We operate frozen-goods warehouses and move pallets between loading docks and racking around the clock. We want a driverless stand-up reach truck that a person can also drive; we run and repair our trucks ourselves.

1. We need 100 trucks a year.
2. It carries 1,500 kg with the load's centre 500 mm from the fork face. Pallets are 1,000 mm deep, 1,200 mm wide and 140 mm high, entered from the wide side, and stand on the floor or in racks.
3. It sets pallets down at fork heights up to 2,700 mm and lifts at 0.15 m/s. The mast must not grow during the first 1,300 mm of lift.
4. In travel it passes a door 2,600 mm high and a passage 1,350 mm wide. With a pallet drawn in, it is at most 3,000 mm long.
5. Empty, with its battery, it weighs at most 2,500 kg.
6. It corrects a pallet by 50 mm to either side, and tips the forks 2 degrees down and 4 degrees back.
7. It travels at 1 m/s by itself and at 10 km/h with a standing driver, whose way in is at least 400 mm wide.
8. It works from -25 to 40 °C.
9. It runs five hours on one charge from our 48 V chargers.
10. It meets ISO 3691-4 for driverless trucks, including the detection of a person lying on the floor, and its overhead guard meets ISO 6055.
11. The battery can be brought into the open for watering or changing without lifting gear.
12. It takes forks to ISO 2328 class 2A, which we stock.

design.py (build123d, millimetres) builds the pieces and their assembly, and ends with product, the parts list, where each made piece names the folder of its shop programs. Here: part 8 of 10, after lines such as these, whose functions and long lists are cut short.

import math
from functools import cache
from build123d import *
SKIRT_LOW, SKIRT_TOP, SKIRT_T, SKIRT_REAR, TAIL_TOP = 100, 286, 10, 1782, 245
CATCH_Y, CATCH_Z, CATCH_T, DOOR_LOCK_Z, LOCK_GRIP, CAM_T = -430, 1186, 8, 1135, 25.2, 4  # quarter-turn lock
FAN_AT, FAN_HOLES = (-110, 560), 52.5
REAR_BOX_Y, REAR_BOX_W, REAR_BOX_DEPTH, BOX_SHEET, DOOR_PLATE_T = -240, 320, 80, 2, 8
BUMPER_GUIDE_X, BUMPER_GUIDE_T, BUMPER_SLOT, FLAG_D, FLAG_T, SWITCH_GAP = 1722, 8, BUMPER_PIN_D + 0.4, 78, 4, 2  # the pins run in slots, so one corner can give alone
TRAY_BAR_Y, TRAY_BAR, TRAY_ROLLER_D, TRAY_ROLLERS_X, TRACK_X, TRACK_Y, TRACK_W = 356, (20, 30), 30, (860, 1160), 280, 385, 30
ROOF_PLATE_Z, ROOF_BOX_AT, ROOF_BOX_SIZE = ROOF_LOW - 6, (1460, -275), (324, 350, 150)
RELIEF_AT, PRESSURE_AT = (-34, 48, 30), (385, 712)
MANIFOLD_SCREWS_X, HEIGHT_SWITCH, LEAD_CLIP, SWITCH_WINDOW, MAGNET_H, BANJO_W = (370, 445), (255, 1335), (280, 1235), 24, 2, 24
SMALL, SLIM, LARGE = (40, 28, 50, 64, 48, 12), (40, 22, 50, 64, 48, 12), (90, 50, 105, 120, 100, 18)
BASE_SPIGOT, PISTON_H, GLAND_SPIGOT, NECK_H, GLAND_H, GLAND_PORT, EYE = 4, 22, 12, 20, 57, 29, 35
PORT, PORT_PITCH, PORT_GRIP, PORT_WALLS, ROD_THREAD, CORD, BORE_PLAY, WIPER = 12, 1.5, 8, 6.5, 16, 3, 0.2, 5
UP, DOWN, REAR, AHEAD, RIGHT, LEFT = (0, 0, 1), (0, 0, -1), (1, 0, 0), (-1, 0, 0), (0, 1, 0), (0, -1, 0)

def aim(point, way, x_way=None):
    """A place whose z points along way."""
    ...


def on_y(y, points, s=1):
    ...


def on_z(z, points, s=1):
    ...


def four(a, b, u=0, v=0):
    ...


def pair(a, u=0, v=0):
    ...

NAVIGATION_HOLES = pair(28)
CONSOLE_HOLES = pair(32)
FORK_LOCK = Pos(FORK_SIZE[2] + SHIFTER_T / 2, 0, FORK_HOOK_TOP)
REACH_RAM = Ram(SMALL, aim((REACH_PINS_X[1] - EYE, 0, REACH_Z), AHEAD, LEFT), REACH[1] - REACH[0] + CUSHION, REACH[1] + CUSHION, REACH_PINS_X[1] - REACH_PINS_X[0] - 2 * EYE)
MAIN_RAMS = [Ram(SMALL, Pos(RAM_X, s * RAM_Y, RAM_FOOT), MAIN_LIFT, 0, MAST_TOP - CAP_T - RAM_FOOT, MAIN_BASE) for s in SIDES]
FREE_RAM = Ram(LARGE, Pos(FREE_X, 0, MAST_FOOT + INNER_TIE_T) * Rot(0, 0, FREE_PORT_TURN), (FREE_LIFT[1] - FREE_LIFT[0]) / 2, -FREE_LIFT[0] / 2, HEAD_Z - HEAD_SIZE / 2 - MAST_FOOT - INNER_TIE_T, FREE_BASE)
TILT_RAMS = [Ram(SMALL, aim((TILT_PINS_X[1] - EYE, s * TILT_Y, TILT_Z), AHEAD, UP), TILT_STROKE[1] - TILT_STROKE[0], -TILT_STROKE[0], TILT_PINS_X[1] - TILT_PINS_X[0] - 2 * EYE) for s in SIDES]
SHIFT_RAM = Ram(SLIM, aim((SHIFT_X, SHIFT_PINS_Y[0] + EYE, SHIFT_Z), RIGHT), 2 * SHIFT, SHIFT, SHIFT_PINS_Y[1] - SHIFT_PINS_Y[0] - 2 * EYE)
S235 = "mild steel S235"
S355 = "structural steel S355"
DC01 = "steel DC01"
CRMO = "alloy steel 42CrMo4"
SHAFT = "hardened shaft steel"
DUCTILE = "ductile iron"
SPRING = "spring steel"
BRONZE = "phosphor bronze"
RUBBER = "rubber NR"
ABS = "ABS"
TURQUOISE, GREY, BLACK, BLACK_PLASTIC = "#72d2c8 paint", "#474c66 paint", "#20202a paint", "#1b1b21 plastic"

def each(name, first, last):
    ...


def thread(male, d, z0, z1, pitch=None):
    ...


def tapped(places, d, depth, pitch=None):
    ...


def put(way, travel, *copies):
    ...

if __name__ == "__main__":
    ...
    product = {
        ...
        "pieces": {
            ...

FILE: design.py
            "Socket screw, thread lock": {"bought": "ISO4762 M6x40"},
            "Battery": {"bought": "lead-acid traction battery 48 V 280 Ah, with leads 0.65 and 0.85 m long", "finish": "#34343c paint", "grams": 450000},
            "Battery lock": {"folder": "battery_lock", "material": S235, "finish": GREY},
            "Tray plate": {"folder": "tray_plate", "material": S355, "finish": GREY},
            "Tray bar": {"folder": "tray_bar", "material": S355, "finish": GREY},
            "Tray cleat": {"folder": "tray_cleat", "material": S235, "finish": GREY},
            "Tray roller": {"bought": "sealed cam follower KR30, M12x1.5, with thread lock", "finish": "steel", "grams": 90, "threads": [thread(True, 12, 0, -TRAY_BAR[0], 1.5)]},
            "Tray pin": {"bought": "locking pin 16x100 with knob", "finish": "zinc steel", "grams": 230},
            "Presence pedal": {"bought": "presence pedal switch, two contacts", "finish": "black rubber", "grams": 600},
            "Pedal screw": {"bought": "ISO4762 M6x12"},
            "Floor mat": {"folder": "floor_mat", "material": RUBBER, "finish": "black rubber"},
            "Back pad": {"bought": "self-adhesive back pad, skinned foam", "finish": "black rubber", "grams": 700, "material": "foam"},
            "Console": {"folder": "console", "material": ABS, "finish": "#3a3a46 plastic"},
            "Steering sensor": {"bought": "steer-by-wire hand wheel 250 mm with sensor", "finish": BLACK_PLASTIC, "grams": 400, "threads": tapped(on_z(0, CONSOLE_HOLES, -1), 5, 11)},
            "Hand wheel": {"bought": "steer-by-wire hand wheel 250 mm with sensor", "finish": BLACK_PLASTIC, "grams": 700},
            "Lever unit": {"bought": "four-lever control unit, CAN", "finish": BLACK_PLASTIC, "grams": 900, "threads": tapped(on_z(0, CONSOLE_HOLES, -1), 5, 11)},
            "Touch panel": {"bought": "touch panel 5.7 inch 24 V on foot", "finish": BLACK_PLASTIC, "grams": 1100, "threads": tapped(on_z(0, CONSOLE_HOLES, -1), 5, 11)},
            "Console plate": {"folder": "console_plate", "material": DC01, "finish": BLACK},
            "Control screw": {"bought": "ISO7380 M5x16"},
            "Stop label": {"bought": "yellow legend ring 60 mm for 22 mm stop button", "finish": "#f0d018 plastic", "grams": 4, "material": "ABS"},
            "Stop button": {"bought": "emergency stop button 22 mm, two NC contacts", "finish": "#c0201c plastic", "grams": 60, "threads": [thread(True, 22, 1, -16, 1.5)]},
            "Mode switch": {"bought": "key switch 22 mm, off, manual and automatic, two contacts", "finish": "chrome", "grams": 60, "threads": [thread(True, 22, 0, -16, 1.5)]},
            "Horn button": {"bought": "push button 22 mm, one NO contact", "finish": BLACK_PLASTIC, "grams": 40, "threads": [thread(True, 22, 0, -16, 1.5)]},
            "Console plug": {"bought": "blanking plug for 90 mm hole", "finish": "black rubber", "grams": 25, "material": "rubber EPDM"},
            "Panel nut": {"bought": "panel nut M22x1.5", "finish": BLACK_PLASTIC, "grams": 3, "threads": [thread(False, 22, 0, 6, 1.5)]},
            "Console sleeve": {"bought": "distance sleeve 6.3x9x3.3", "finish": "zinc steel", "grams": 1},
            "Console washer": {"bought": "large washer ISO 7093 6.4x18x1.6", "finish": "zinc steel", "grams": 3},
            "Console screw": {"bought": "ISO7380 M6x16"},
            "Roof rim": {"folder": "roof_rim", "material": S235, "finish": GREY},
            "Roof front bar": {"folder": "roof_front_bar", "material": S235, "finish": GREY},
            "Roof bar": {"folder": "roof_bar", "material": S235, "finish": GREY},
            "Roof plate": {"folder": "roof_plate", "material": S235, "finish": GREY},
            "Camera strap": {"folder": "camera_strap", "material": S235, "finish": GREY},
            "Upper post": {"folder": "upper_post", "material": S235, "finish": GREY},
            "Post lid": {"folder": "post_lid", "material": S235, "finish": GREY},
            "Roof gusset": {"folder": "roof_gusset", "material": S235, "finish": GREY},
            "Post cap": {"folder": "post_cap", "material": S235, "finish": GREY},
            "Lower post": {"folder": "lower_post", "material": S235, "finish": GREY},
            "Near foot": {"folder": "near_foot", "material": S235, "finish": GREY},
            "Lamp arm": {"folder": "lamp_arm", "material": S235, "finish": GREY},
            "Post cheek": {"folder": "post_cheek", "material": S235, "finish": GREY},
            "Post rib": {"folder": "post_rib", "material": S235, "finish": GREY},
            "Post screw, thread lock": {"bought": "ISO7380 M6x10", "finish": "blackened steel"},
            "Post bolt, thread lock": {"bought": "ISO4017 M8x12"},
            "Far post": {"folder": "far_post", "material": S235, "finish": GREY},
            "Far post lid": {"folder": "far_post_lid", "material": S235, "finish": GREY},
            "Post back": {"folder": "post_back", "material": S235, "finish": GREY},
            "Post brow": {"folder": "post_brow", "material": S235, "finish": GREY},
            "Far foot": {"folder": "far_foot", "material": S235, "finish": GREY},
            "Guard screw, thread lock": {"bought": "ISO4762 M12x40"},
            "Front panel": {"folder": "front_panel", "material": S235, "finish": TURQUOISE},
            "Panel screw, thread lock": {"bought": "ISO7380 M6x12"},
            "Work lamp": {"bought": "LED work lamp 24 V 10 W", "finish": BLACK_PLASTIC, "grams": 450},
            "Lamp screw": {"bought": "ISO4762 M6x12"},
            "Amber lamp": {"bought": "LED flashing lamp 24 V 3 W, M10 stud", "finish": "#f09a1c plastic", "grams": 90, "threads": [thread(True, 10, 0, -12)]},
            "Tail lamp": {"bought": "LED tail lamp 24 V 2 W, M10 stud", "finish": "#a03028 plastic", "grams": 90, "threads": [thread(True, 10, 0, -12)]},
            "Horn": {"bought": "electronic horn and travel alarm 24 V 10 W, 100 dB", "finish": BLACK_PLASTIC, "grams": 200},
            "Horn screw, thread lock": {"bought": "ISO4762 M6x12"},
            "Radio unit": {"bought": "wireless LAN and roof I/O unit 24 V 8 W", "finish": "aluminium", "grams": 600},
            "Roof box spacer": {"bought": "hex spacer M6x150 male-female", "finish": "zinc steel", "grams": 165, "threads": [thread(True, 6, 0, -6), thread(False, 6, ROOF_BOX_SIZE[2] - 15, ROOF_BOX_SIZE[2])]},
            "Roof box": {"folder": "roof_box", "material": DC01, "finish": BLACK},
            "Tower green": {"bought": "signal tower 50 mm, three lights, 24 V 4 W", "finish": "#1d7a48 plastic", "grams": 90, "threads": [thread(True, 22, 0, -14, 1.5)]},
            "Tower amber": {"bought": "signal tower 50 mm, three lights, 24 V 4 W", "finish": "#c07a1c plastic", "grams": 40},
            "Tower red": {"bought": "signal tower 50 mm, three lights, 24 V 4 W", "finish": "#8c1c1c plastic", "grams": 40},
            "Box screw, thread lock": {"bought": "ISO7380 M6x12"},
            "Obstacle camera": {"bought": "3D obstacle camera 24 V 10 W", "finish": BLACK_PLASTIC, "grams": 700, "threads": tapped(on_y(0, pair(20)), 5, 12)},
            "Camera screw": {"bought": "ISO4762 M5x20"},
            "Roof bracket": {"folder": "roof_bracket", "material": S235, "finish": BLACK},
            "Scanner stand": {"folder": "scanner_stand", "material": S235, "finish": BLACK},
            "Navigation scanner": {"bought": "navigation laser scanner 24 V 12 W, heated", "finish": BLACK_PLASTIC, "grams": 1100, "threads": tapped(on_z(0, NAVIGATION_HOLES), 6, 14)},
            "Bracket bolt, thread lock": {"bought": "ISO4017 M8x12"},
            "Door": {"folder": "door", "material": DC01, "finish": TURQUOISE},
            "Hinge pad": {"folder": "hinge_pad", "material": S235, "finish": TURQUOISE},
            "Door plate": {"folder": "door_plate", "material": S235, "finish": BLACK},
            "Door lock": {"bought": "quarter-turn lock 22 mm with detent, 8 mm square drive", "finish": "blackened steel", "grams": 35, "threads": [thread(True, 22, 0, -18, 1.5)]},
            "Lock barrel": {"bought": "quarter-turn lock 22 mm with detent, 8 mm square drive", "finish": "zinc steel", "grams": 25, "threads": tapped([aim((0, 0, 0.2 - LOCK_GRIP - CAM_T), DOWN)], 6, 13)},
            "Lock cam": {"bought": "lock cam 45 mm with lead-in, 8 mm square", "finish": "zinc steel", "grams": 30},
            "Cam bolt, thread lock": {"bought": "ISO4017 M6x10"},
            "Door leaf": {"bought": "butt hinge 80x84 with stop at 90 degrees", "finish": "blackened steel", "grams": 90},
            "Frame leaf": {"bought": "butt hinge 80x84 with stop at 90 degrees", "finish": "blackened steel", "grams": 110},
            "Hinge screw, thread lock": {"bought": "ISO7380 M6x12"},
            "Fan": {"bought": "fan 120 mm 24 V 5 W", "finish": BLACK_PLASTIC, "grams": 180, "threads": tapped(on_z(25, four(FAN_HOLES, FAN_HOLES)), 4, 25)},
            "Fan screw": {"bought": "ISO7380 M4x12"},
            "Navigation computer": {"bought": "fanless navigation computer 24 V 40 W", "finish": "aluminium", "grams": 1800},
            "Safety controller": {"bought": "two-channel safety controller 24 V 5 W", "finish": "#f0d018 plastic", "grams": 400},
            "Rear box spacer": {"bought": "hex spacer M6x80 male-female", "finish": "zinc steel", "grams": 88, "threads": [thread(True, 6, 0, -6), thread(False, 6, REAR_BOX_DEPTH - 15, REAR_BOX_DEPTH)]},
            "Computer box": {"folder": "computer_box", "material": DC01, "finish": BLACK},
            "Safety box": {"folder": "safety_box", "material": DC01, "finish": BLACK},
            "Hinge post screw, thread lock": {"bought": "ISO7380 M6x10"},
            "Bumper switch": {"bought": "inductive safety switch M12x1 24 V, 4 mm range", "finish": "brass", "grams": 40, "threads": [thread(True, 12, 0, -60, 1)]},
            "Switch nut": {"bought": "ISO4035 M12x1"},
            "Bumper top": {"folder": "bumper_top", "material": S235, "finish": GREY},
            "Bumper shell": {"folder": "bumper_shell", "material": S235, "finish": GREY},
            "Bumper rib": {"folder": "bumper_rib", "material": S235, "finish": GREY},
            "Bumper pin": {"folder": "bumper_pin", "material": S355, "finish": "steel", "threads": [thread(True, 12, BUMPER_GUIDE_X - SKIRT_REAR - 18, BUMPER_GUIDE_X - SKIRT_REAR - 4)]},
            "Bumper flag": {"folder": "bumper_flag", "material": S235, "finish": "zinc steel"},
            "Bumper spring": {"folder": "bumper_spring", "material": SPRING, "finish": "blackened steel"},
            "Bumper nut, thread lock": {"bought": "flange nut DIN 6923, M12", "finish": "zinc steel", "grams": 21, "threads": [thread(False, 12, 0, 12)]},
            "Carriage web": {"folder": "carriage_web", "material": S355, "finish": BLACK},
            "Carriage cheek": {"folder": "carriage_cheek", "material": S355, "finish": BLACK},
            "Carriage foot": {"folder": "carriage_foot", "material": S355, "finish": BLACK},
            "Clevis lug": {"folder": "clevis_lug", "material": S355, "finish": BLACK},
            "Platform": {"folder": "platform", "material": S355, "finish": BLACK},
            "Draw lug": {"folder": "draw_lug", "material": S355, "finish": BLACK},
            "Wear plug, thread lock": {"bought": "mast wear plug 16x4, bronze, M8 stud", "finish": "bronze", "grams": 10, "material": "phosphor bronze", "threads": [thread(True, 8, 0, -8)]},
            "Roller stub": {"folder": "roller_stub", "material": S355, "finish": "steel"},
            "Lower outer tie": {"folder": "lower_outer_tie", "material": S355, "finish": BLACK},
            "Left outer rail": {"folder": "left_outer_rail", "material": S355, "finish": BLACK},
            "Right outer rail": {"folder": "right_outer_rail", "material": S355, "finish": BLACK},
            "Upper outer tie": {"folder": "upper_outer_tie", "material": S355, "finish": BLACK},
            "Sheave bracket": {"folder": "sheave_bracket", "material": S355, "finish": BLACK},
            "Hose arm": {"folder": "hose_arm", "material": S235, "finish": BLACK},
            "Rail block": {"folder": "rail_block", "material": S235, "finish": BLACK},
            "Block bolt, thread lock": {"bought": "ISO4017 M6x30"},
            "Loop bush": {"bought": "cable bush for 60 mm hole", "finish": "black rubber", "grams": 5, "material": "rubber EPDM"},
            "Wire end": {"bought": "draw-wire end stud M6, with thread lock", "finish": "zinc steel", "grams": 6, "threads": [thread(True, 6, 0, -8)]},
            "Roller inner ring": {"bought": "sealed mast roller 40x117.5x32", "finish": "steel", "grams": 230},
            "Roller tyre": {"bought": "sealed mast roller 40x117.5x32", "finish": "steel", "grams": 1900},
            "Circlip": {"bought": "circlip DIN 471 40x1.75", "finish": "blackened steel", "grams": 6, "material": "spring steel", "flexible": True},
            "Sheave inner ring": {"bought": "chain and hose sheave with sealed bearing 40x124x32", "finish": "steel", "grams": 230},
            "Sheave": {"bought": "chain and hose sheave with sealed bearing 40x124x32", "finish": "blackened steel", "grams": 1400},
            "Main barrel": {"folder": "main_barrel", "material": S355, "finish": BLACK},
            "Main cylinder base": {"folder": "main_cylinder_base", "material": S355, "finish": BLACK},
            "Small cylinder base": {"folder": "small_cylinder_base", "material": S355, "finish": BLACK},
            "Small cylinder neck": {"folder": "small_cylinder_neck", "material": S355, "finish": BLACK, "threads": [thread(False, SMALL[4], 0, NECK_H, 1.5)]},
            "Main rod": {"folder": "main_rod", "material": SHAFT, "finish": "chrome", "threads": tapped([aim((0, 0, 0), DOWN), Pos(0, 0, MAIN_RAMS[0].rod)], ROD_THREAD, 24)},
            "Small piston": {"folder": "small_piston", "material": DUCTILE, "finish": "steel", "threads": [thread(True, ROD_THREAD, PISTON_H + 4, PISTON_H + 22)]},
            "Small bore seal": {"bought": "ORING 35x3", "finish": "black rubber", "material": "rubber NBR"},
            "Small back-up ring": {"bought": "back-up ring ISO 3601-4, PTFE, scarf-cut, 35x40x1.4", "finish": "white plastic", "grams": 1, "material": "PTFE", "flexible": True},
            "Small gland": {"folder": "small_gland", "material": DUCTILE, "finish": "blackened steel", "threads": [thread(True, SMALL[4], 2, NECK_H - 4, 1.5)]},
            "Small rod seal": {"bought": "rod U-cup ISO 5597, polyurethane, 28x36x6.3", "finish": "#2a6fb0 rubber", "grams": 2, "material": "TPU", "flexible": True},
            "Small piston seal": {"bought": "piston seal ISO 7425-1, polyurethane, for bore 40", "finish": "#2a6fb0 rubber", "grams": 3, "material": "TPU", "flexible": True},
            "Small piston guide": {"bought": "split guide ring, acetal, 37x40x5.6", "finish": "#6b4a2b plastic", "grams": 2, "material": "POM", "flexible": True},
            "Small rod guide": {"bought": "split guide ring, acetal, 28x31x5.6", "finish": "#6b4a2b plastic", "grams": 2, "material": "POM", "flexible": True},
            "Small wiper": {"bought": "metal-cased rod wiper 28x38x5 NBR", "finish": "black rubber", "grams": 7, "material": "rubber NBR"},
            "Cylinder washer": {"bought": "ISO7089 M16"},
            "Cylinder bolt, thread lock": {"bought": "ISO4017 M16x40"},

            "Port adapter": {"bought": "hose adapter DIN 3852 C, M12x1.5 taper, with thread sealant", "finish": "zinc steel", "grams": 30, "threads": [thread(True, PORT, 0, -PORT_GRIP, PORT_PITCH)]},
            "Breather plug": {"bought": "breather plug M12x1.5", "finish": "brass", "grams": 15, "threads": [thread(True, PORT, 0, -PORT_GRIP, PORT_PITCH)]},
            "Hose manifold": {"bought": "hose manifold with lowering flow limiter and 24 V junction box", "finish": BLACK, "grams": 4500, "threads": tapped([aim((*PRESSURE_AT, 21), LEFT)], PORT, 12, PORT_PITCH)},
            "Pressure sensor": {"bought": "pressure transmitter 16 MPa, 24 V CANopen, M12x1.5", "finish": "steel", "grams": 90, "threads": [thread(True, PORT, 0, -12, PORT_PITCH)]},
            "Banjo": {"bought": "banjo hose end DIN 7642 for M12, with bonded seals", "finish": "zinc steel", "grams": 65},
            "Ram burst valve": {"bought": "hose burst valve in a banjo screw, M12x1.5", "finish": "zinc steel", "grams": 30, "threads": [thread(True, PORT, -BANJO_W, -BANJO_W - PORT_GRIP, PORT_PITCH)]},
            "Manifold screw": {"bought": "ISO4762 M8x50"},
            "Height switch": {"bought": "magnetic mast height switch 24 V", "finish": BLACK_PLASTIC, "grams": 200},
            "Switch magnet": {"bought": "actuating magnet on an M8 stud, with thread lock", "finish": "aluminium", "grams": 5, "threads": [thread(True, 8, 0, -10)]},
            "Switch bolt, thread lock": {"bought": "ISO4017 M8x16"},
            "Lower inner tie": {"folder": "lower_inner_tie", "material": S355, "finish": BLACK},
            "Inner rail": {"folder": "inner_rail", "material": S355, "finish": BLACK},
            "Roller track": {"folder": "roller_track", "material": S355, "finish": BLACK},
            "Upper inner tie": {"folder": "upper_inner_tie", "material": S355, "finish": BLACK},
            "Tie gusset": {"folder": "tie_gusset", "material": S355, "finish": BLACK},
            "Tie rib": {"folder": "tie_rib", "material": S355, "finish": BLACK},
            "Mast cap": {"folder": "mast_cap", "material": S355, "finish": BLACK},
            "Hose clip": {"bought": "rubber-lined clip DIN 3016, 24x15", "finish": "zinc steel", "grams": 18},
            "Cable clip": {"bought": "rubber-lined clip DIN 3016, 8x15", "finish": "zinc steel", "grams": 10},
            "Lead clip": {"bought": "rubber-lined clip DIN 3016, 5x15", "finish": "zinc steel", "grams": 8},
            "Clip screw, thread lock": {"bought": "ISO4762 M6x12"},
            "Anchor plate": {"folder": "anchor_plate", "material": S355, "finish": BLACK},
            "Bracket beam": {"folder": "bracket_beam", "material": S355, "finish": BLACK},
            "Hose lug": {"folder": "hose_lug", "material": S235, "finish": BLACK},
            "Twin clip": {"bought": "rubber-lined clip DIN 3016, 20x15", "finish": "zinc steel", "grams": 16},
            "Bracket cheek": {"folder": "bracket_cheek", "material": S355, "finish": BLACK},
            "Selector valve": {"bought": "six-way selector valve for tilt or side shift, coil 24 V 0.8 A, with sensor junction", "finish": "#2a2a2e paint", "grams": 2400},
            "Tilt barrel": {"folder": "tilt_barrel", "material": S355, "finish": BLACK},
            "Tilt rod": {"folder": "tilt_rod", "material": SHAFT, "finish": "chrome", "threads": tapped([aim((0, 0, 0), DOWN), Pos(0, 0, TILT_RAMS[0].rod)], ROD_THREAD, 24)},
            "Rod end": {"bought": "rod end with spherical plain bearing 25 mm, M16, with thread lock", "finish": "zinc steel", "grams": 330, "threads": [thread(True, ROD_THREAD, 0, -17)]},
            "Free-lift barrel": {"folder": "free_lift_barrel", "material": S355, "finish": BLACK},
            "Large cylinder base": {"folder": "large_cylinder_base", "material": S355, "finish": BLACK},
            "Large cylinder neck": {"folder": "large_cylinder_neck", "material": S355, "finish": BLACK, "threads": [thread(False, LARGE[4], 0, NECK_H, 1.5)]},
            "Free-lift rod": {"folder": "free_lift_rod", "material": SHAFT, "finish": "chrome", "threads": tapped([aim((0, 0, 0), DOWN), Pos(0, 0, FREE_RAM.rod)], ROD_THREAD, 24)},
            "Large piston": {"folder": "large_piston", "material": DUCTILE, "finish": "steel", "threads": [thread(True, ROD_THREAD, PISTON_H + 4, PISTON_H + 22)]},
            "Large bore seal": {"bought": "ORING 85x3", "finish": "black rubber", "material": "rubber NBR"},
            "Large back-up ring": {"bought": "back-up ring ISO 3601-4, PTFE, scarf-cut, 85x90x1.4", "finish": "white plastic", "grams": 2, "material": "PTFE", "flexible": True},
            "Large gland": {"folder": "large_gland", "material": DUCTILE, "finish": "blackened steel", "threads": [thread(True, LARGE[4], 2, NECK_H - 4, 1.5)]},
            "Large rod seal": {"bought": "rod U-cup ISO 5597, polyurethane, 50x58x6.3", "finish": "#2a6fb0 rubber", "grams": 4, "material": "TPU", "flexible": True},
            "Large piston seal": {"bought": "piston seal ISO 7425-1, polyurethane, for bore 90", "finish": "#2a6fb0 rubber", "grams": 15, "material": "TPU", "flexible": True},
            "Large piston guide": {"bought": "split guide ring, acetal, 87x90x5.6", "finish": "#6b4a2b plastic", "grams": 5, "material": "POM", "flexible": True},
            "Large rod guide": {"bought": "split guide ring, acetal, 50x53x5.6", "finish": "#6b4a2b plastic", "grams": 3, "material": "POM", "flexible": True},
            "Large wiper": {"bought": "metal-cased rod wiper 50x60x5 NBR", "finish": "black rubber", "grams": 12, "material": "rubber NBR"},
            "Free-lift bolt, thread lock": {"bought": "ISO4017 M16x45"},
            "Free-lift burst valve": {"bought": "screw-in hose burst valve M18x1.5 taper, with thread sealant", "finish": "zinc steel", "grams": 80, "threads": [thread(True, LARGE[5], 0, -PORT_GRIP, PORT_PITCH)]},
            "Sheave head": {"folder": "sheave_head", "material": S355, "finish": BLACK},
            "Sheave spacer": {"folder": "sheave_spacer", "material": S355, "finish": "steel"},
            "Head bolt, thread lock": {"bought": "ISO4017 M16x80"},
            "Chain anchor": {"bought": "leaf chain anchor bolt M16 for BL534", "finish": "zinc steel", "grams": 260, "threads": [thread(True, 16, -36, 50)]},
            "Anchor nut": {"bought": "ISO4032 M16"},
            "Cap screw, thread lock": {"bought": "countersunk socket screw ISO 10642, M16 x 40, class 10.9", "finish": "blackened steel", "grams": 75, "threads": [thread(True, 16, -9, -40)]},
            "Rail cap": {"folder": "rail_cap", "material": S235, "finish": GREY},
            "Rail cap bolt, thread lock": {"bought": "ISO4017 M10x20"},
            "Reach barrel": {"folder": "reach_barrel", "material": S355, "finish": BLACK},
            "Reach rod": {"folder": "reach_rod", "material": SHAFT, "finish": "chrome", "threads": tapped([aim((0, 0, 0), DOWN), Pos(0, 0, REACH_RAM.rod)], ROD_THREAD, 24)},
            "Tilt plate": {"folder": "tilt_plate", "material": S355, "finish": BLACK},
            "Tilt ear": {"folder": "tilt_ear", "material": S355, "finish": BLACK},
            "Wear pad": {"folder": "wear_pad", "material": BRONZE, "finish": "bronze"},
            "Pad screw, thread lock": {"bought": "ISO10642 M5x16"},
            "Tilt sensor": {"bought": "inclinometer, tilt encoder 24 V CANopen", "finish": BLACK_PLASTIC, "grams": 150},
            "Shift barrel": {"folder": "shift_barrel", "material": S355, "finish": BLACK},
            "Shift rod": {"folder": "shift_rod", "material": SHAFT, "finish": "chrome", "threads": tapped([aim((0, 0, 0), DOWN), Pos(0, 0, SHIFT_RAM.rod)], ROD_THREAD, 24)},
            "Shift gland": {"folder": "shift_gland", "material": DUCTILE, "finish": "blackened steel", "threads": [thread(True, SLIM[4], 2, NECK_H - 4, 1.5)]},
            "Shift rod guide": {"bought": "split guide ring, acetal, 22x25x5.6", "finish": "#6b4a2b plastic", "grams": 1, "material": "POM", "flexible": True},
            "Shift rod seal": {"bought": "rod U-cup, polyurethane, 22x28x5", "finish": "#2a6fb0 rubber", "grams": 2, "material": "TPU", "flexible": True},
            "Shift wiper": {"bought": "metal-cased rod wiper 22x32x5 NBR", "finish": "black rubber", "grams": 6, "material": "rubber NBR"},
            "Shifter plate": {"folder": "shifter_plate", "material": S355, "finish": BLACK},
            "Upper hook": {"folder": "upper_hook", "material": S355, "finish": BLACK},
            "Shifter end": {"folder": "shifter_end", "material": S355, "finish": BLACK},
            "Lower hook": {"folder": "lower_hook", "material": S355, "finish": BLACK},
            "Hook screw, thread lock": {"bought": "ISO10642 M8x30"},
            "Pallet sensor": {"bought": "pallet pocket scanner 24 V 4 W", "finish": BLACK_PLASTIC, "grams": 300},
            "Fork": {"bought": "forged fork arm ISO 2330, class 2A, 100x40x920, prepared for tip sensors", "finish": "#8e9094 paint", "grams": 41000, "material": CRMO, "threads": tapped([FORK_LOCK], 12, 30)},
            "Fork lock screw, thread lock": {"bought": "ISO4017 M12x40"},
            "Fork tip sensor": {"bought": "photoelectric sensor 24 V, smooth 8 mm barrel", "finish": "#a03028 plastic", "grams": 8},
            "Backrest rail": {"folder": "backrest_rail", "material": S235, "finish": BLACK},
            "Backrest bar": {"folder": "backrest_bar", "material": S235, "finish": BLACK},
            "Backrest side": {"folder": "backrest_side", "material": S235, "finish": BLACK},
            "Backrest bolt, thread lock": {"bought": "ISO4017 M12x25"},
            "Pallet": {"bought": "plastic pallet 1000x1200", "finish": BLACK_PLASTIC, "grams": 14000, "material": "HDPE", "prop": True},
            "Cartons": {"bought": "stack of cartons with bagged ice", "finish": "#c4b394 paint", "grams": 600000, "material": "card", "prop": True},
        },
        "bodies": {
            "frame": ["Bulkhead-1"],
            "left wheel": [
                "Load hub-1", "Load tyre band-1", "Load tyre-1", "Wheel bearing outer ring-1", "Wheel bearing outer ring-2", "Hub cap-1", *each("Hub cap screw, thread lock", 1, 3),
            ],
            "right wheel": [
                "Load hub-2", "Load tyre band-2", "Load tyre-2", "Wheel bearing outer ring-3", "Wheel bearing outer ring-4", "Hub cap-2", *each("Hub cap screw, thread lock", 4, 6),
            ],
            "upper link": [
                "Link web-1", "Upper arm-1", "Upper arm-2", *each("Pivot pin", 1, 4), *each("Grease nipple", 1, 4), *each("Pin screw, thread lock", 1, 4),
            ],
            "gear case": [
                "Gear case-1", "Column bearing outer ring-1", "Column bearing outer ring-2", "Axle bearing outer ring-1", "Axle bearing outer ring-2", "Shaft seal-1", "Case cover-1",
                "Cover seal-1", "Oil plug-1", "Oil plug-2", *each("Cover bolt", 1, 6), "Gear pan-1", *each("Pan screw, thread lock", 1, 4), "Gear lid-1", *each("Lid screw", 1, 8),
                "Ring gear-1", "Slewing inner ring-1", *each("Ring screw", 1, 6), "Pan dowel-1", "Pan dowel-2", "Ring dowel-1", "Ring dowel-2", "Home vane-1", "Gear breather-1", "Motor seal-1",
            ],
            "bevel shaft": [
                "Bevel pinion-1", "Column bearing inner ring-1", "Column bearing inner ring-2", "Column spacer-1", "Column shim-1", "Pinion shim-1", "Spur wheel-1", "Spur nut-1",
            ],
            "drive wheel": [
                "Axle bearing inner ring-1", "Axle bearing inner ring-2", "Wheel shaft-1", "Crown key-1", "Crown key-2", "Crown wheel-1", "Crown nut-1", "Wheel rim-1", "Drive tyre band-1",
                "Drive tyre-1", *each("Wheel bolt, thread lock", 1, 6), "Axle spacer-1", "Axle shim-1", "Crown shim-1",
            ],
            "carrier": [
                "Spring boss-2", *each("Pivot bush", 5, 8), "Slewing outer ring-1", "Carrier plate-1", "Carrier cheek-1", "Carrier cheek-2", "Carrier web-1", *each("Slewing screw", 1, 6),
                "Traction stator-1", "Brake-1", *each("Brake screw", 1, 3), *each("Motor screw", 1, 3), "Steering motor-1", *each("Steering screw", 1, 4), "Suspension spring-1",
                "Carrier dowel-1", "Carrier dowel-2", "Home switch-1", "Home switch nut-1",
            ],
            "traction rotor": ["Traction rotor-1", "Seal sleeve-1", "Pinion key-1", "Motor pinion-1", "End washer-1", "End screw, thread lock-1"],
            "steering pinion": ["Steering output-1", "Long key-1", "Steering pinion-1", "End washer-2", "End screw, thread lock-2"],
            "lower link": [
                "Link web-2", *each("Pivot pin", 5, 8), *each("Grease nipple", 5, 8), *each("Pin screw, thread lock", 5, 8), "Caster plate-1", "Lower arm-1", "Lower arm-2", "Caster top-1",
                *each("Caster bolt, thread lock", 1, 4),
            ],
            "caster fork": ["Caster fork-1"],
            "caster wheels": ["Caster wheels-1"],
            "hand wheel": ["Hand wheel-1"],
            "door": [
                "Small cable bush-10", "Small cable bush-11", *each("Unit screw", 25, 32), "Stop label-3", "Stop button-3", "Panel nut-5", "Panel nut-6",
                *each("Box screw, thread lock", 5, 8), "Door-1", "Hinge pad-1", "Hinge pad-2", "Door plate-1", "Door lock-1", "Door leaf-1", "Door leaf-2",
                *each("Hinge screw, thread lock", 1, 4), "Fan-1", *each("Fan screw", 1, 4), "Navigation computer-1", "Safety controller-1", *each("Rear box spacer", 1, 4), "Computer box-1",
                "Safety box-1",
            ],
            "door lock": ["Lock barrel-1", "Lock cam-1", "Cam bolt, thread lock-1"],
            "bumper": [
                "Bumper top-1", "Bumper shell-1", "Bumper rib-1", "Bumper rib-2", "Bumper pin-1", "Bumper pin-2", "Bumper spring-1", "Bumper spring-2", "Bumper nut, thread lock-1",
                "Bumper nut, thread lock-2", "Bumper flag-1", "Bumper flag-2",
            ],
            "reach carriage": [
                "Draw-wire sensor-2", "Sensor screw-7", "Sensor screw-8", "Pin-4", "Pin screw, thread lock-12", "Carriage web-1", "Carriage cheek-1", "Carriage cheek-2", "Carriage foot-1",
                "Clevis lug-1", "Clevis lug-2", "Platform-1", *each("Roller stub", 1, 6), "Lower outer tie-1", "Left outer rail-1", "Right outer rail-1", "Upper outer tie-1",
                "Sheave bracket-1", "Sheave bracket-2", "Wire end-1", "Draw lug-1", "Draw lug-2", *each("Roller inner ring", 1, 4), *each("Circlip", 1, 6), "Sheave inner ring-1",
                "Sheave inner ring-2", "Main barrel-1", "Main barrel-2", "Main cylinder base-1", "Main cylinder base-2", "Small cylinder neck-1", "Small cylinder neck-2", "Small piston-5",
                "Small bore seal-1", "Small back-up ring-1", "Small bore seal-2", "Small back-up ring-2", "Small piston seal-5", "Small piston guide-5", "Small gland-1", "Small gland-2", "Small rod guide-1", "Small rod seal-1", "Small rod guide-2", "Small rod seal-2", "Small wiper-1", "Small wiper-2",
                "Cylinder washer-1", "Cylinder washer-2", "Cylinder bolt, thread lock-1", "Cylinder bolt, thread lock-2", "Banjo-1", "Banjo-2", "Ram burst valve-1", "Ram burst valve-2", "Breather plug-1",
                "Breather plug-2", "Hose manifold-1", "Manifold screw-1", "Manifold screw-2", "Height switch-1", *each("Switch bolt, thread lock", 1, 4), "Rod end-6", "Reach rod-1",
                "Roller stub-9", "Roller stub-10", "Roller inner ring-7", "Roller inner ring-8", "Circlip-9", "Circlip-10", *each("Wear plug, thread lock", 1, 2), "Hose arm-1", "Loop bush-1",
                "Rail block-1", *each("Block bolt, thread lock", 1, 2), "Pressure sensor-1", "Lead clip-1", "Clip screw, thread lock-5",
            ],
            "reach roller 1": ["Roller tyre-1"],
            "reach roller 2": ["Roller tyre-2"],
            "reach roller 3": ["Roller tyre-3"],
            "reach roller 4": ["Roller tyre-4"],
            "hose sheave 1": ["Sheave-1"],
            "hose sheave 2": ["Sheave-2"],
            "inner mast": [
                "Large cable bush-4", *each("Roller stub", 7, 8), "Wire end-2", "Wire end-3", "Switch magnet-1", *each("Roller inner ring", 5, 6), *each("Circlip", 7, 8), *each("Roller track", 1, 2), "Main rod-1", "Main rod-2",
                "Small piston-1", "Small piston-2", "Small piston seal-1", "Small piston guide-1", "Small piston seal-2", "Small piston guide-2", "Cylinder washer-3", "Breather plug-3", "Lower inner tie-1", "Inner rail-1", "Inner rail-2",
                "Upper inner tie-1", *each("Tie gusset", 1, 4), "Tie rib-1", "Tie rib-2", "Mast cap-1", *each("Hose clip", 1, 3), "Cable clip-1", *each("Clip screw, thread lock", 1, 4),
                "Free-lift barrel-1", "Large cylinder base-1", "Large cylinder neck-1", "Large bore seal-1", "Large back-up ring-1", "Large gland-1", "Large rod guide-1", "Large rod seal-1", "Large wiper-1",
                "Free-lift bolt, thread lock-1", "Free-lift burst valve-1", "Chain anchor-1", "Chain anchor-2", *each("Anchor nut", 1, 4), "Cap screw, thread lock-1", "Cap screw, thread lock-2",
            ],
            "mast roller 1": ["Roller tyre-5"],
            "mast roller 2": ["Roller tyre-6"],
            "top roller 1": ["Roller tyre-7"],
            "top roller 2": ["Roller tyre-8"],
            "lift bracket": [
                "Pivot bush-9", "Pivot bush-10", "Draw-wire sensor-3", "Sensor screw-9", "Sensor screw-10", "Pin-1", "Pin-2", "Pin screw, thread lock-9", "Pin screw, thread lock-10",
                *each("Unit screw", 33, 36), *each("Clevis lug", 3, 6), *each("Roller stub", 11, 14), *each("Roller inner ring", 9, 12), *each("Circlip", 11, 14), "Anchor plate-1",
                "Bracket beam-1", "Bracket cheek-1", "Bracket cheek-2", "Selector valve-1", "Chain anchor-3", "Chain anchor-4", *each("Anchor nut", 5, 8),
                "Hose lug-1", "Hose lug-2", "Twin clip-1", "Cable clip-2", *each("Clip screw, thread lock", 6, 7),
            ],
            "bracket roller 1": ["Roller tyre-9"],
            "bracket roller 2": ["Roller tyre-10"],
            "bracket roller 3": ["Roller tyre-11"],
            "bracket roller 4": ["Roller tyre-12"],
            "tilt barrels": [
                "Small cylinder base-1", "Small cylinder base-2", "Small cylinder neck-3", "Small cylinder neck-4", "Small bore seal-3", "Small back-up ring-3", "Small bore seal-4", "Small back-up ring-4", "Small gland-3", "Small gland-4",
                "Small rod guide-3", "Small rod seal-3", "Small rod guide-4", "Small rod seal-4", "Small wiper-3", "Small wiper-4", *each("Port adapter", 1, 4), "Tilt barrel-1", "Tilt barrel-2", "Rod end-1", "Rod end-3",
            ],
            "tilt rods": [
                "Small piston-3", "Small piston-4", "Small piston seal-3", "Small piston guide-3", "Small piston seal-4", "Small piston guide-4", "Tilt rod-1", "Tilt rod-2", "Rod end-2", "Rod end-4",
            ],
            "free-lift rod": [
                "Circlip-15", "Circlip-16", *each("Sheave inner ring", 3, 6), "Free-lift rod-1", "Large piston-1", "Large piston seal-1", "Large piston guide-1", "Sheave head-1",
                "Sheave spacer-1", "Sheave spacer-2", "Head bolt, thread lock-1",
            ],
            "chain sheave 1": ["Sheave-3"],
            "chain sheave 2": ["Sheave-4"],
            "head sheave 1": ["Sheave-5"],
            "head sheave 2": ["Sheave-6"],
            "tilt frame": [
                "Draw-wire sensor-4", *each("Sensor screw", 11, 14), "Pivot pin-9", "Pivot pin-10", "Grease nipple-9", "Grease nipple-10", *each("Pin", 5, 7), *each("Pin screw, thread lock", 13, 17), *each("Clevis lug", 7, 12), "Small cylinder base-4",
                "Small cylinder neck-6", "Small bore seal-6", "Small back-up ring-6", "Shift gland-1", "Shift rod guide-1", "Shift rod seal-1", "Shift wiper-1", "Rod end-7", "Port adapter-7",
                "Port adapter-8", "Tilt plate-1", "Tilt ear-1", "Tilt ear-2", *each("Wear pad", 1, 3), *each("Pad screw, thread lock", 1, 6), "Tilt sensor-1",
                "Shift barrel-1",
            ],
            "shifter": [
                "Sensor screw-15", "Sensor screw-16", "Wire end-4", "Small piston-6", "Small piston seal-6", "Small piston guide-6", "Shift rod-1", "Shifter plate-1", "Upper hook-1", "Shifter end-1", "Shifter end-2",
                "Lower hook-1", *each("Hook screw, thread lock", 1, 4), "Clevis lug-13", "Clevis lug-14", "Rod end-8", "Pin-8", "Pin screw, thread lock-18", "Pallet sensor-1", "Fork-1", "Fork-2", "Fork lock screw, thread lock-1",
                "Fork lock screw, thread lock-2", *each("Fork tip sensor", 1, 4), *each("Backrest rail", 1, 3), *each("Backrest bar", 1, 7), "Backrest side-1", "Backrest side-2",
                *each("Backrest bolt, thread lock", 1, 4), *each("Grease nipple", 11, 16), "Small cable bush-13", "Pallet-1", "Cartons-1",
            ],
        },
        # All welds are MAG. The column bearings sit tight on the bought pinion shaft by its own tolerance; they are drawn size on size
        "joins": [
            *[[a, b, "weld"] for a, b in (
                ("Reach rail-1", "Bulkhead-1"), ("Reach rail-2", "Bulkhead-1"), ("Axle block-1", "Reach rail-1"), ("Axle block-2", "Reach rail-2"), ("Stub axle-1", "Axle block-1"),
                ("Stub axle-2", "Axle block-2"), ("Leg nose-1", "Reach rail-1"), ("Leg nose-2", "Reach rail-2"), ("Leg rib-1", "Reach rail-1"), ("Leg rib-1", "Axle block-1"),
                ("Leg rib-2", "Reach rail-2"), ("Leg rib-2", "Axle block-2"), ("Leg rib-3", "Reach rail-1"), ("Leg rib-4", "Reach rail-2"), ("Left leg shell-1", "Reach rail-1"),
                ("Left leg shell-1", "Leg nose-1"), ("Left leg shell-1", "Leg rib-1"), ("Left leg shell-1", "Leg rib-3"), ("Right leg shell-1", "Reach rail-2"),
                ("Right leg shell-1", "Leg nose-2"), ("Right leg shell-1", "Leg rib-2"), ("Right leg shell-1", "Leg rib-4"), ("Leg floor-1", "Reach rail-1"), ("Leg floor-1", "Leg rib-1"),
                ("Leg floor-1", "Leg rib-3"), ("Leg floor-1", "Left leg shell-1"), ("Leg floor-2", "Reach rail-2"), ("Leg floor-2", "Leg rib-2"), ("Leg floor-2", "Leg rib-4"),
                ("Leg floor-2", "Right leg shell-1"), ("Hood lug-1", "Left leg shell-1"), ("Hood lug-2", "Left leg shell-1"), ("Hood lug-3", "Right leg shell-1"),
                ("Hood lug-4", "Right leg shell-1"), ("Scanner riser-1", "Left leg shell-1"), ("Scanner riser-2", "Right leg shell-1"), ("Battery bed-1", "Bulkhead-1"),
                ("Battery bed-1", "Reach rail-1"), ("Battery bed-1", "Reach rail-2"), ("Left skirt-1", "Bulkhead-1"), ("Left skirt-1", "Left leg shell-1"), ("Left skirt-1", "Battery bed-1"),
                ("Right skirt-1", "Bulkhead-1"), ("Right skirt-1", "Right leg shell-1"), ("Right skirt-1", "Battery bed-1"), ("Right skirt-1", "Left skirt-1"),
                ("Scanner lug-3", "Leg nose-1"), ("Scanner lug-4", "Leg nose-2"), ("Scanner lug-1", "Left skirt-1"), ("Scanner lug-2", "Right skirt-1"), ("Reach lug-1", "Left skirt-1"), ("Reach lug-1", "Tail plate-1"), ("Reach lug-2", "Right skirt-1"),
                ("Reach lug-2", "Tail plate-1"), ("Bumper guide-1", "Tail plate-1"), ("Bumper guide-2", "Tail plate-1"), ("Tip block-1", "Left skirt-1"), ("Tip block-2", "Right skirt-1"),
                ("Guide lug-1", "Reach rail-1"), ("Tail plate-1", "Left skirt-1"), ("Tail plate-1", "Right skirt-1"), ("Left panel-1", "Bulkhead-1"), ("Left panel-1", "Left skirt-1"),
                ("Left panel-1", "Tail plate-1"), ("Right panel-1", "Bulkhead-1"), ("Right panel-1", "Right skirt-1"), ("Right panel-1", "Tail plate-1"), ("Floor-1", "Bulkhead-1"),
                ("Floor-1", "Right panel-1"), ("Lower pivot lug-1", "Floor-1"), ("Lower pivot lug-2", "Floor-1"), ("Divider-1", "Bulkhead-1"), ("Divider-1", "Floor-1"),
                ("Step frame-1", "Tail plate-1"), ("Step frame-1", "Floor-1"), ("Step frame-1", "Divider-1"), ("Upper pivot lug-1", "Divider-1"), ("Upper pivot lug-2", "Divider-1"),
                ("Pivot rib-1", "Floor-1"), ("Pivot rib-1", "Divider-1"), ("Pivot rib-1", "Upper pivot lug-1"), ("Pivot rib-2", "Floor-1"), ("Pivot rib-2", "Divider-1"),
                ("Pivot rib-2", "Upper pivot lug-2"), ("Spring seat-1", "Divider-1"), ("Spring boss-1", "Spring seat-1"), ("Pump bracket-1", "Bulkhead-1"), ("Pump bracket-1", "Left panel-1"),
                ("Jamb-1", "Battery bed-1"), ("Jamb-1", "Left panel-1"), ("Jamb-2", "Battery bed-1"), ("Jamb-2", "Right panel-1"), ("Shelf-1", "Bulkhead-1"), ("Shelf-1", "Left panel-1"),
                ("Shelf-1", "Right panel-1"), ("Panel lug-1", "Shelf-1"), ("Panel lug-2", "Shelf-1"), ("Deck-1", "Bulkhead-1"), ("Deck-1", "Left panel-1"), ("Deck-1", "Right panel-1"),
                ("Deck-1", "Divider-1"), ("Catch lug-1", "Deck-1"), ("Front console post-1", "Deck-1"), ("Front console post-2", "Deck-1"), ("Rear console post-1", "Deck-1"),
                ("Rear console post-2", "Deck-1"), ("Hood outer side-1", "Hood-1"), ("Hood inner side-1", "Hood-1"), ("Hood outer side-2", "Hood-2"), ("Hood inner side-2", "Hood-2"),
                ("Upper arm-1", "Link web-1"), ("Upper arm-2", "Link web-1"), ("Tank wrap-1", "Tank back-1"), ("Tank end-1", "Tank back-1"), ("Tank end-1", "Tank wrap-1"),
                ("Tank end-2", "Tank back-1"), ("Tank end-2", "Tank wrap-1"), ("Tank boss-1", "Tank wrap-1"), ("Tank boss-2", "Tank wrap-1"), ("Tank boss-3", "Tank wrap-1"),
                ("Carrier cheek-1", "Carrier plate-1"), ("Carrier cheek-2", "Carrier plate-1"), ("Carrier web-1", "Carrier plate-1"), ("Carrier web-1", "Carrier cheek-1"),
                ("Carrier web-1", "Carrier cheek-2"), ("Spring boss-2", "Carrier plate-1"), ("Lower arm-1", "Link web-2"), ("Lower arm-1", "Caster plate-1"), ("Lower arm-2", "Link web-2"),
                ("Lower arm-2", "Caster plate-1"), ("Roof front bar-1", "Roof rim-1"), ("Roof bar-1", "Roof rim-1"), ("Roof bar-1", "Roof front bar-1"), ("Roof bar-2", "Roof rim-1"),
                ("Roof bar-2", "Roof front bar-1"), ("Roof bar-3", "Roof rim-1"), ("Roof bar-3", "Roof front bar-1"), ("Roof bar-4", "Roof rim-1"), ("Roof bar-4", "Roof front bar-1"),
                ("Roof bar-5", "Roof rim-1"), ("Roof bar-5", "Roof front bar-1"), ("Roof bar-6", "Roof rim-1"), ("Roof bar-6", "Roof front bar-1"), ("Roof plate-1", "Roof bar-1"),
                ("Roof plate-1", "Roof bar-2"), ("Roof plate-1", "Roof bar-3"), ("Camera strap-1", "Roof plate-1"), ("Upper post-1", "Roof rim-1"), ("Post lid-1", "Upper post-1"),
                ("Roof gusset-1", "Roof rim-1"), ("Roof gusset-1", "Upper post-1"), ("Post cap-1", "Upper post-1"), ("Lower post-1", "Post cap-1"), ("Near foot-1", "Lower post-1"),
                ("Lamp arm-1", "Upper post-1"), ("Lamp arm-2", "Lower post-1"), ("Post cheek-1", "Roof front bar-1"), ("Post cheek-2", "Roof rim-1"), ("Far post-1", "Post cheek-1"),
                ("Far post-1", "Post cheek-2"), ("Far post lid-1", "Far post-1"), ("Post back-1", "Post cheek-1"), ("Post back-1", "Post cheek-2"), ("Post brow-1", "Post cheek-1"),
                ("Post brow-1", "Post cheek-2"), ("Post rib-1", "Post cheek-1"), ("Far foot-1", "Far post-1"), ("Scanner stand-1", "Roof bracket-1"), ("Hinge pad-1", "Door-1"), ("Hinge pad-2", "Door-1"),
                ("Door plate-1", "Door-1"), ("Bumper shell-1", "Bumper top-1"), ("Bumper rib-1", "Bumper top-1"), ("Bumper rib-2", "Bumper top-1"), ("Bumper rib-1", "Bumper shell-1"),
                ("Bumper pin-1", "Bumper rib-1"), ("Bumper rib-2", "Bumper shell-1"), ("Bumper ledge-1", "Left skirt-1"), ("Bumper ledge-1", "Right skirt-1"),
                ("Bumper pin-2", "Bumper rib-2"), ("Carriage cheek-1", "Carriage web-1"),
                ("Carriage cheek-2", "Carriage web-1"), ("Carriage foot-1", "Carriage web-1"), ("Carriage foot-1", "Carriage cheek-1"), ("Carriage foot-1", "Carriage cheek-2"),
                ("Clevis lug-1", "Carriage web-1"), ("Clevis lug-2", "Carriage web-1"), ("Platform-1", "Carriage web-1"), ("Platform-1", "Carriage cheek-1"),
                ("Platform-1", "Carriage cheek-2"), ("Roller stub-1", "Carriage cheek-1"), ("Roller stub-2", "Carriage cheek-1"), ("Roller stub-3", "Carriage cheek-2"),
                ("Roller stub-4", "Carriage cheek-2"), ("Left outer rail-1", "Lower outer tie-1"), ("Right outer rail-1", "Lower outer tie-1"), ("Upper outer tie-1", "Left outer rail-1"),
                ("Upper outer tie-1", "Right outer rail-1"), ("Sheave bracket-1", "Left outer rail-1"), ("Sheave bracket-2", "Right outer rail-1"), ("Roller stub-5", "Sheave bracket-1"),
                ("Roller stub-6", "Sheave bracket-2"), ("Main cylinder base-1", "Main barrel-1"), ("Small cylinder neck-1", "Main barrel-1"), ("Main cylinder base-2", "Main barrel-2"),
                ("Small cylinder neck-2", "Main barrel-2"), ("Inner rail-1", "Lower inner tie-1"), ("Inner rail-2", "Lower inner tie-1"), ("Upper inner tie-1", "Inner rail-1"),
                ("Upper inner tie-1", "Inner rail-2"), ("Tie gusset-1", "Lower inner tie-1"), ("Tie gusset-1", "Inner rail-1"), ("Tie gusset-2", "Lower inner tie-1"),
                ("Tie gusset-2", "Inner rail-2"), ("Tie gusset-3", "Inner rail-1"), ("Tie gusset-3", "Upper inner tie-1"), ("Tie gusset-4", "Inner rail-2"),
                ("Tie gusset-4", "Upper inner tie-1"), ("Tie rib-1", "Lower inner tie-1"), ("Tie rib-1", "Tie gusset-1"), ("Tie rib-1", "Tie gusset-2"), ("Tie rib-2", "Upper inner tie-1"),
                ("Tie rib-2", "Tie gusset-3"), ("Tie rib-2", "Tie gusset-4"), ("Mast cap-1", "Inner rail-1"), ("Mast cap-1", "Inner rail-2"), ("Roller stub-7", "Inner rail-1"),
                ("Roller stub-8", "Inner rail-2"), ("Roller stub-9", "Left outer rail-1"), ("Roller stub-10", "Right outer rail-1"), ("Clevis lug-3", "Anchor plate-1"),
                ("Clevis lug-4", "Anchor plate-1"), ("Clevis lug-5", "Anchor plate-1"), ("Clevis lug-6", "Anchor plate-1"), ("Bracket cheek-1", "Anchor plate-1"),
                ("Bracket cheek-1", "Bracket beam-1"), ("Bracket cheek-2", "Anchor plate-1"), ("Bracket cheek-2", "Bracket beam-1"), ("Roller stub-11", "Bracket cheek-1"),
                ("Roller stub-12", "Bracket cheek-1"), ("Roller stub-13", "Bracket cheek-2"), ("Roller stub-14", "Bracket cheek-2"), ("Small cylinder base-1", "Tilt barrel-1"),
                ("Small cylinder neck-3", "Tilt barrel-1"), ("Small cylinder base-2", "Tilt barrel-2"), ("Small cylinder neck-4", "Tilt barrel-2"),
                ("Large cylinder base-1", "Free-lift barrel-1"), ("Large cylinder neck-1", "Free-lift barrel-1"),
                ("Small cylinder base-3", "Reach barrel-1"), ("Small cylinder neck-5", "Reach barrel-1"), ("Tilt ear-1", "Tilt plate-1"), ("Tilt ear-2", "Tilt plate-1"),
                ("Clevis lug-7", "Tilt plate-1"), ("Clevis lug-8", "Tilt plate-1"), ("Clevis lug-9", "Tilt plate-1"), ("Clevis lug-10", "Tilt plate-1"), ("Clevis lug-11", "Tilt plate-1"),
                ("Clevis lug-12", "Tilt plate-1"), ("Clevis lug-13", "Shifter end-2"), ("Clevis lug-14", "Shifter end-2"),
                ("Small cylinder base-4", "Shift barrel-1"), ("Small cylinder neck-6", "Shift barrel-1"), ("Upper hook-1", "Shifter plate-1"), ("Shifter end-1", "Shifter plate-1"),
                ("Shifter end-1", "Upper hook-1"), ("Shifter end-2", "Shifter plate-1"), ("Shifter end-2", "Upper hook-1"), ("Backrest bar-1", "Backrest rail-1"),
                ("Backrest bar-1", "Backrest rail-2"), ("Backrest bar-1", "Backrest rail-3"), ("Backrest bar-2", "Backrest rail-1"), ("Backrest bar-2", "Backrest rail-2"),
                ("Backrest bar-2", "Backrest rail-3"), ("Backrest bar-3", "Backrest rail-1"), ("Backrest bar-3", "Backrest rail-2"), ("Backrest bar-3", "Backrest rail-3"),
                ("Backrest bar-4", "Backrest rail-1"), ("Backrest bar-4", "Backrest rail-2"), ("Backrest bar-4", "Backrest rail-3"), ("Backrest bar-5", "Backrest rail-1"),
                ("Backrest bar-5", "Backrest rail-2"), ("Backrest bar-5", "Backrest rail-3"), ("Backrest bar-6", "Backrest rail-1"), ("Backrest bar-6", "Backrest rail-2"),
                ("Backrest bar-6", "Backrest rail-3"), ("Backrest side-1", "Backrest rail-1"), ("Backrest side-1", "Backrest rail-2"), ("Backrest side-1", "Backrest rail-3"),
                ("Backrest side-2", "Backrest rail-1"), ("Backrest side-2", "Backrest rail-2"), ("Backrest side-2", "Backrest rail-3"),
                ("Hood front lug-1", "Left leg shell-1"), ("Hood front lug-2", "Right leg shell-1"), ("Battery track-1", "Left leg shell-1"), ("Battery track-2", "Right leg shell-1"),
                ("Battery keeper-1", "Bulkhead-1"), ("Near doubler-1", "Deck-1"), ("Near doubler-1", "Left panel-1"), ("Near doubler-1", "Bulkhead-1"), ("Far doubler-1", "Deck-1"),
                ("Far doubler-1", "Right panel-1"), ("Far doubler-1", "Bulkhead-1"), ("Tank boss-4", "Tank wrap-1"), ("Suction boss-1", "Tank wrap-1"), ("Return pipe-1", "Tank wrap-1"),
                ("Home vane-1", "Gear lid-1"), ("Board cover end-1", "Board cover-1"), ("Board cover end-2", "Board cover-1"), ("Tray bar-1", "Tray plate-1"), ("Tray bar-2", "Tray plate-1"),
                ("Tray cleat-1", "Tray plate-1"), ("Tray cleat-2", "Tray plate-1"), ("Battery lock-1", "Tray plate-1"), ("Roof bar-7", "Roof rim-1"), ("Roof bar-7", "Roof front bar-1"),
                ("Draw lug-1", "Platform-1"), ("Draw lug-2", "Platform-1"), ("Left outer rail-1", "Carriage cheek-1"), ("Right outer rail-1", "Carriage cheek-2"),
                ("Roller track-1", "Inner rail-1"), ("Roller track-2", "Inner rail-2"), ("Hose arm-1", "Left outer rail-1"), ("Backrest bar-7", "Backrest rail-1"), ("Backrest bar-7", "Backrest rail-2"),
                ("Backrest bar-7", "Backrest rail-3"), ("Hose lug-1", "Bracket cheek-1"), ("Hose lug-2", "Bracket cheek-2"),
            )],
            *[[a, b, "press"] for a, b in (
                ("Small cable bush-1", "Left leg shell-1"), ("Small cable bush-2", "Right leg shell-1"), ("Small cable bush-3", "Leg rib-3"), ("Small cable bush-4", "Leg rib-4"),
                ("Small cable bush-5", "Divider-1"), ("Small cable bush-6", "Left skirt-1"), ("Large cable bush-1", "Near doubler-1"), ("Load tyre band-1", "Load hub-1"),
                ("Wheel bearing outer ring-1", "Load hub-1"), ("Wheel bearing outer ring-2", "Load hub-1"), ("Load tyre band-2", "Load hub-2"), ("Wheel bearing outer ring-3", "Load hub-2"),
                ("Wheel bearing outer ring-4", "Load hub-2"), ("Pivot bush-1", "Lower pivot lug-1"), ("Pivot bush-2", "Lower pivot lug-2"), ("Pivot bush-3", "Upper pivot lug-1"),
                ("Pivot bush-4", "Upper pivot lug-2"), ("Column bearing inner ring-1", "Bevel pinion-1"), ("Column bearing outer ring-1", "Gear case-1"),
                ("Column bearing inner ring-2", "Bevel pinion-1"), ("Column bearing outer ring-2", "Gear case-1"), ("Axle bearing inner ring-1", "Wheel shaft-1"),
                ("Axle bearing outer ring-1", "Gear case-1"), ("Shaft seal-1", "Gear case-1"), ("Axle bearing inner ring-2", "Wheel shaft-1"), ("Axle bearing outer ring-2", "Gear case-1"),
                ("Drive tyre band-1", "Wheel rim-1"), ("Pivot bush-5", "Carrier cheek-1"), ("Pivot bush-6", "Carrier cheek-2"), ("Pivot bush-7", "Carrier cheek-1"),
                ("Pivot bush-8", "Carrier cheek-2"), ("Small cable bush-7", "Upper post-1"), ("Small cable bush-8", "Lower post-1"), ("Small cable bush-9", "Roof plate-1"),
                ("Large cable bush-2", "Roof plate-1"), ("Large cable bush-3", "Upper post-1"), ("Small cable bush-10", "Door plate-1"), ("Small cable bush-11", "Door plate-1"),
                ("Roller inner ring-1", "Roller stub-1"), ("Roller inner ring-2", "Roller stub-2"), ("Roller inner ring-3", "Roller stub-3"), ("Roller inner ring-4", "Roller stub-4"),
                ("Sheave inner ring-1", "Roller stub-5"), ("Sheave inner ring-2", "Roller stub-6"), ("Small wiper-1", "Small gland-1"), ("Small wiper-2", "Small gland-2"),
                ("Roller inner ring-5", "Roller stub-7"), ("Roller inner ring-6", "Roller stub-8"), ("Roller inner ring-7", "Roller stub-9"), ("Roller inner ring-8", "Roller stub-10"),
                ("Large cable bush-4", "Upper inner tie-1"), ("Roller inner ring-9", "Roller stub-11"), ("Roller inner ring-10", "Roller stub-12"), ("Roller inner ring-11", "Roller stub-13"),
                ("Roller inner ring-12", "Roller stub-14"), ("Pivot bush-9", "Bracket cheek-1"), ("Pivot bush-10", "Bracket cheek-2"), ("Small wiper-3", "Small gland-3"),
                ("Small wiper-4", "Small gland-4"), ("Large wiper-1", "Large gland-1"), ("Sheave inner ring-3", "Sheave head-1"), ("Sheave inner ring-4", "Sheave head-1"),
                ("Sheave inner ring-5", "Sheave head-1"), ("Sheave inner ring-6", "Sheave head-1"), ("Small wiper-5", "Small gland-5"), ("Shift wiper-1", "Shift gland-1"),
                ("Small cable bush-12", "Right skirt-1"), ("Console plug-1", "Console-1"), ("Board grommet-1", "Board cover-1"), ("Board grommet-2", "Board cover-1"),
                ("Board grommet-3", "Board cover-1"), ("Board grommet-4", "Board cover-1"), ("Board grommet-5", "Board cover-1"), ("Board grommet-6", "Board cover-1"),
                ("Board grommet-7", "Board cover-1"), ("Board grommet-8", "Board cover-1"), ("Board grommet-9", "Board cover-1"), ("Pan dowel-1", "Gear pan-1"), ("Pan dowel-2", "Gear pan-1"),
                ("Ring dowel-1", "Gear lid-1"), ("Ring dowel-2", "Gear lid-1"), ("Carrier dowel-1", "Carrier plate-1"), ("Carrier dowel-2", "Slewing outer ring-1"),
                ("Motor seal-1", "Gear lid-1"), ("Loop bush-1", "Hose arm-1"), ("Small cable bush-13", "Shifter plate-1"),
                ("Small cable bush-14", "Leg rib-1"), ("Small cable bush-15", "Leg rib-2"), ("Small cable bush-16", "Leg nose-1"), ("Small cable bush-17", "Leg nose-2"),
            )],
            *[[a, b, "rests"] for a, b in (
                ("Battery-1", "Tray plate-1"), ("Tray roller-1", "Battery bed-1"), ("Tray roller-2", "Battery bed-1"), ("Tray roller-3", "Battery bed-1"), ("Tray roller-4", "Battery bed-1"),
                ("Tray pin-1", "Battery lock-1"), ("Tray pin-2", "Battery lock-1"), ("Cartons-1", "Pallet-1"),
            )],
            *[[a, b, "glue"] for a, b in (
                ("Seal sleeve-1", "Traction rotor-1"),
                ("Floor mat-1", "Floor-1"), ("Back pad-1", "Right panel-1"), ("Fork tip sensor-1", "Fork-1"), ("Fork tip sensor-2", "Fork-1"), ("Fork tip sensor-3", "Fork-2"),
                ("Fork tip sensor-4", "Fork-2"),
            )],
            *[[a, b, "snap"] for a, b in (
                ("Circlip-1", "Roller stub-1"), ("Circlip-2", "Roller stub-2"), ("Circlip-3", "Roller stub-3"), ("Circlip-4", "Roller stub-4"), ("Circlip-5", "Roller stub-5"),
                ("Circlip-6", "Roller stub-6"), ("Circlip-7", "Roller stub-7"), ("Circlip-8", "Roller stub-8"), ("Circlip-9", "Roller stub-9"), ("Circlip-10", "Roller stub-10"),
                ("Circlip-11", "Roller stub-11"), ("Circlip-12", "Roller stub-12"), ("Circlip-13", "Roller stub-13"), ("Circlip-14", "Roller stub-14"), ("Circlip-15", "Sheave head-1"),
                ("Circlip-16", "Sheave head-1"),
            )],
            *[[f"{size} {holder} {ring_kind}-{k}", f"{size} {holder.replace('rod', 'gland')}-{k}", "snap"] for ring_kind in ("seal", "guide")
              for size, holder, count in (("Small", "piston", 6), ("Large", "piston", 1), ("Small", "rod", 5), ("Large", "rod", 1), ("Shift", "rod", 1)) for k in range(1, count + 1)],
            *[[a, b, "snap"] for a, b in zip([*each("Small back-up ring", 1, 6), "Large back-up ring-1"], [*each("Small gland", 1, 5), "Shift gland-1", "Large gland-1"])],
        ],
        "order": [
            # Frame, welded
            {"put": ["Bulkhead-1"]}, put(AHEAD, 60, "Reach rail-1", "Reach rail-2"), put(DOWN, 187, "Axle block-1", "Axle block-2"), put(LEFT, 164, "Stub axle-1"),
            put(RIGHT, 164, "Stub axle-2"), put(UP, 171, "Leg nose-1", "Leg nose-2"), put(UP, 171, *each("Leg rib", 1, 4)), put(UP, 176, "Left leg shell-1"),
            put(UP, 176, "Right leg shell-1"), put(DOWN, 30, "Leg floor-1", "Leg floor-2"), put(UP, 52, *each("Hood lug", 1, 4), "Hood front lug-1", "Hood front lug-2"), put(UP, 43, "Scanner riser-1", "Scanner riser-2"),
            put(UP, 22, "Battery bed-1"), put(UP, 15, "Battery track-1", "Battery track-2"), put(AHEAD, 40, "Battery keeper-1"),
            put(LEFT, 100, "Left skirt-1"), put(RIGHT, 100, "Right skirt-1"), put(DOWN, 80, "Scanner lug-1", "Scanner lug-2"), put(AHEAD, 80, "Scanner lug-3", "Scanner lug-4"), put(DOWN, 130, "Reach lug-1", "Reach lug-2"),
            put(DOWN, 116, "Tip block-1", "Tip block-2"), put(DOWN, 40, "Guide lug-1"), put(UP, 70, "Tail plate-1"), put(DOWN, 130, "Bumper guide-1", "Bumper guide-2"), put(REAR, 20, "Bumper ledge-1"),
            put(UP, 975, "Left panel-1"), put(UP, 977, "Right panel-1"), put(UP, 950, "Floor-1"), put(DOWN, 120, "Lower pivot lug-1", "Lower pivot lug-2"), put(UP, 932, "Divider-1"),
            put(REAR, 16, "Step frame-1"), put(LEFT, 120, "Upper pivot lug-1", "Upper pivot lug-2"), put(LEFT, 50, "Pivot rib-1", "Pivot rib-2"), put(LEFT, 140, "Spring seat-1"),
            put(DOWN, 25, "Spring boss-1"), put(UP, 560, "Pump bracket-1"), put(UP, 644, "Jamb-1", "Jamb-2"), put(UP, 280, "Shelf-1"), put(UP, 242, "Panel lug-1", "Panel lug-2"),
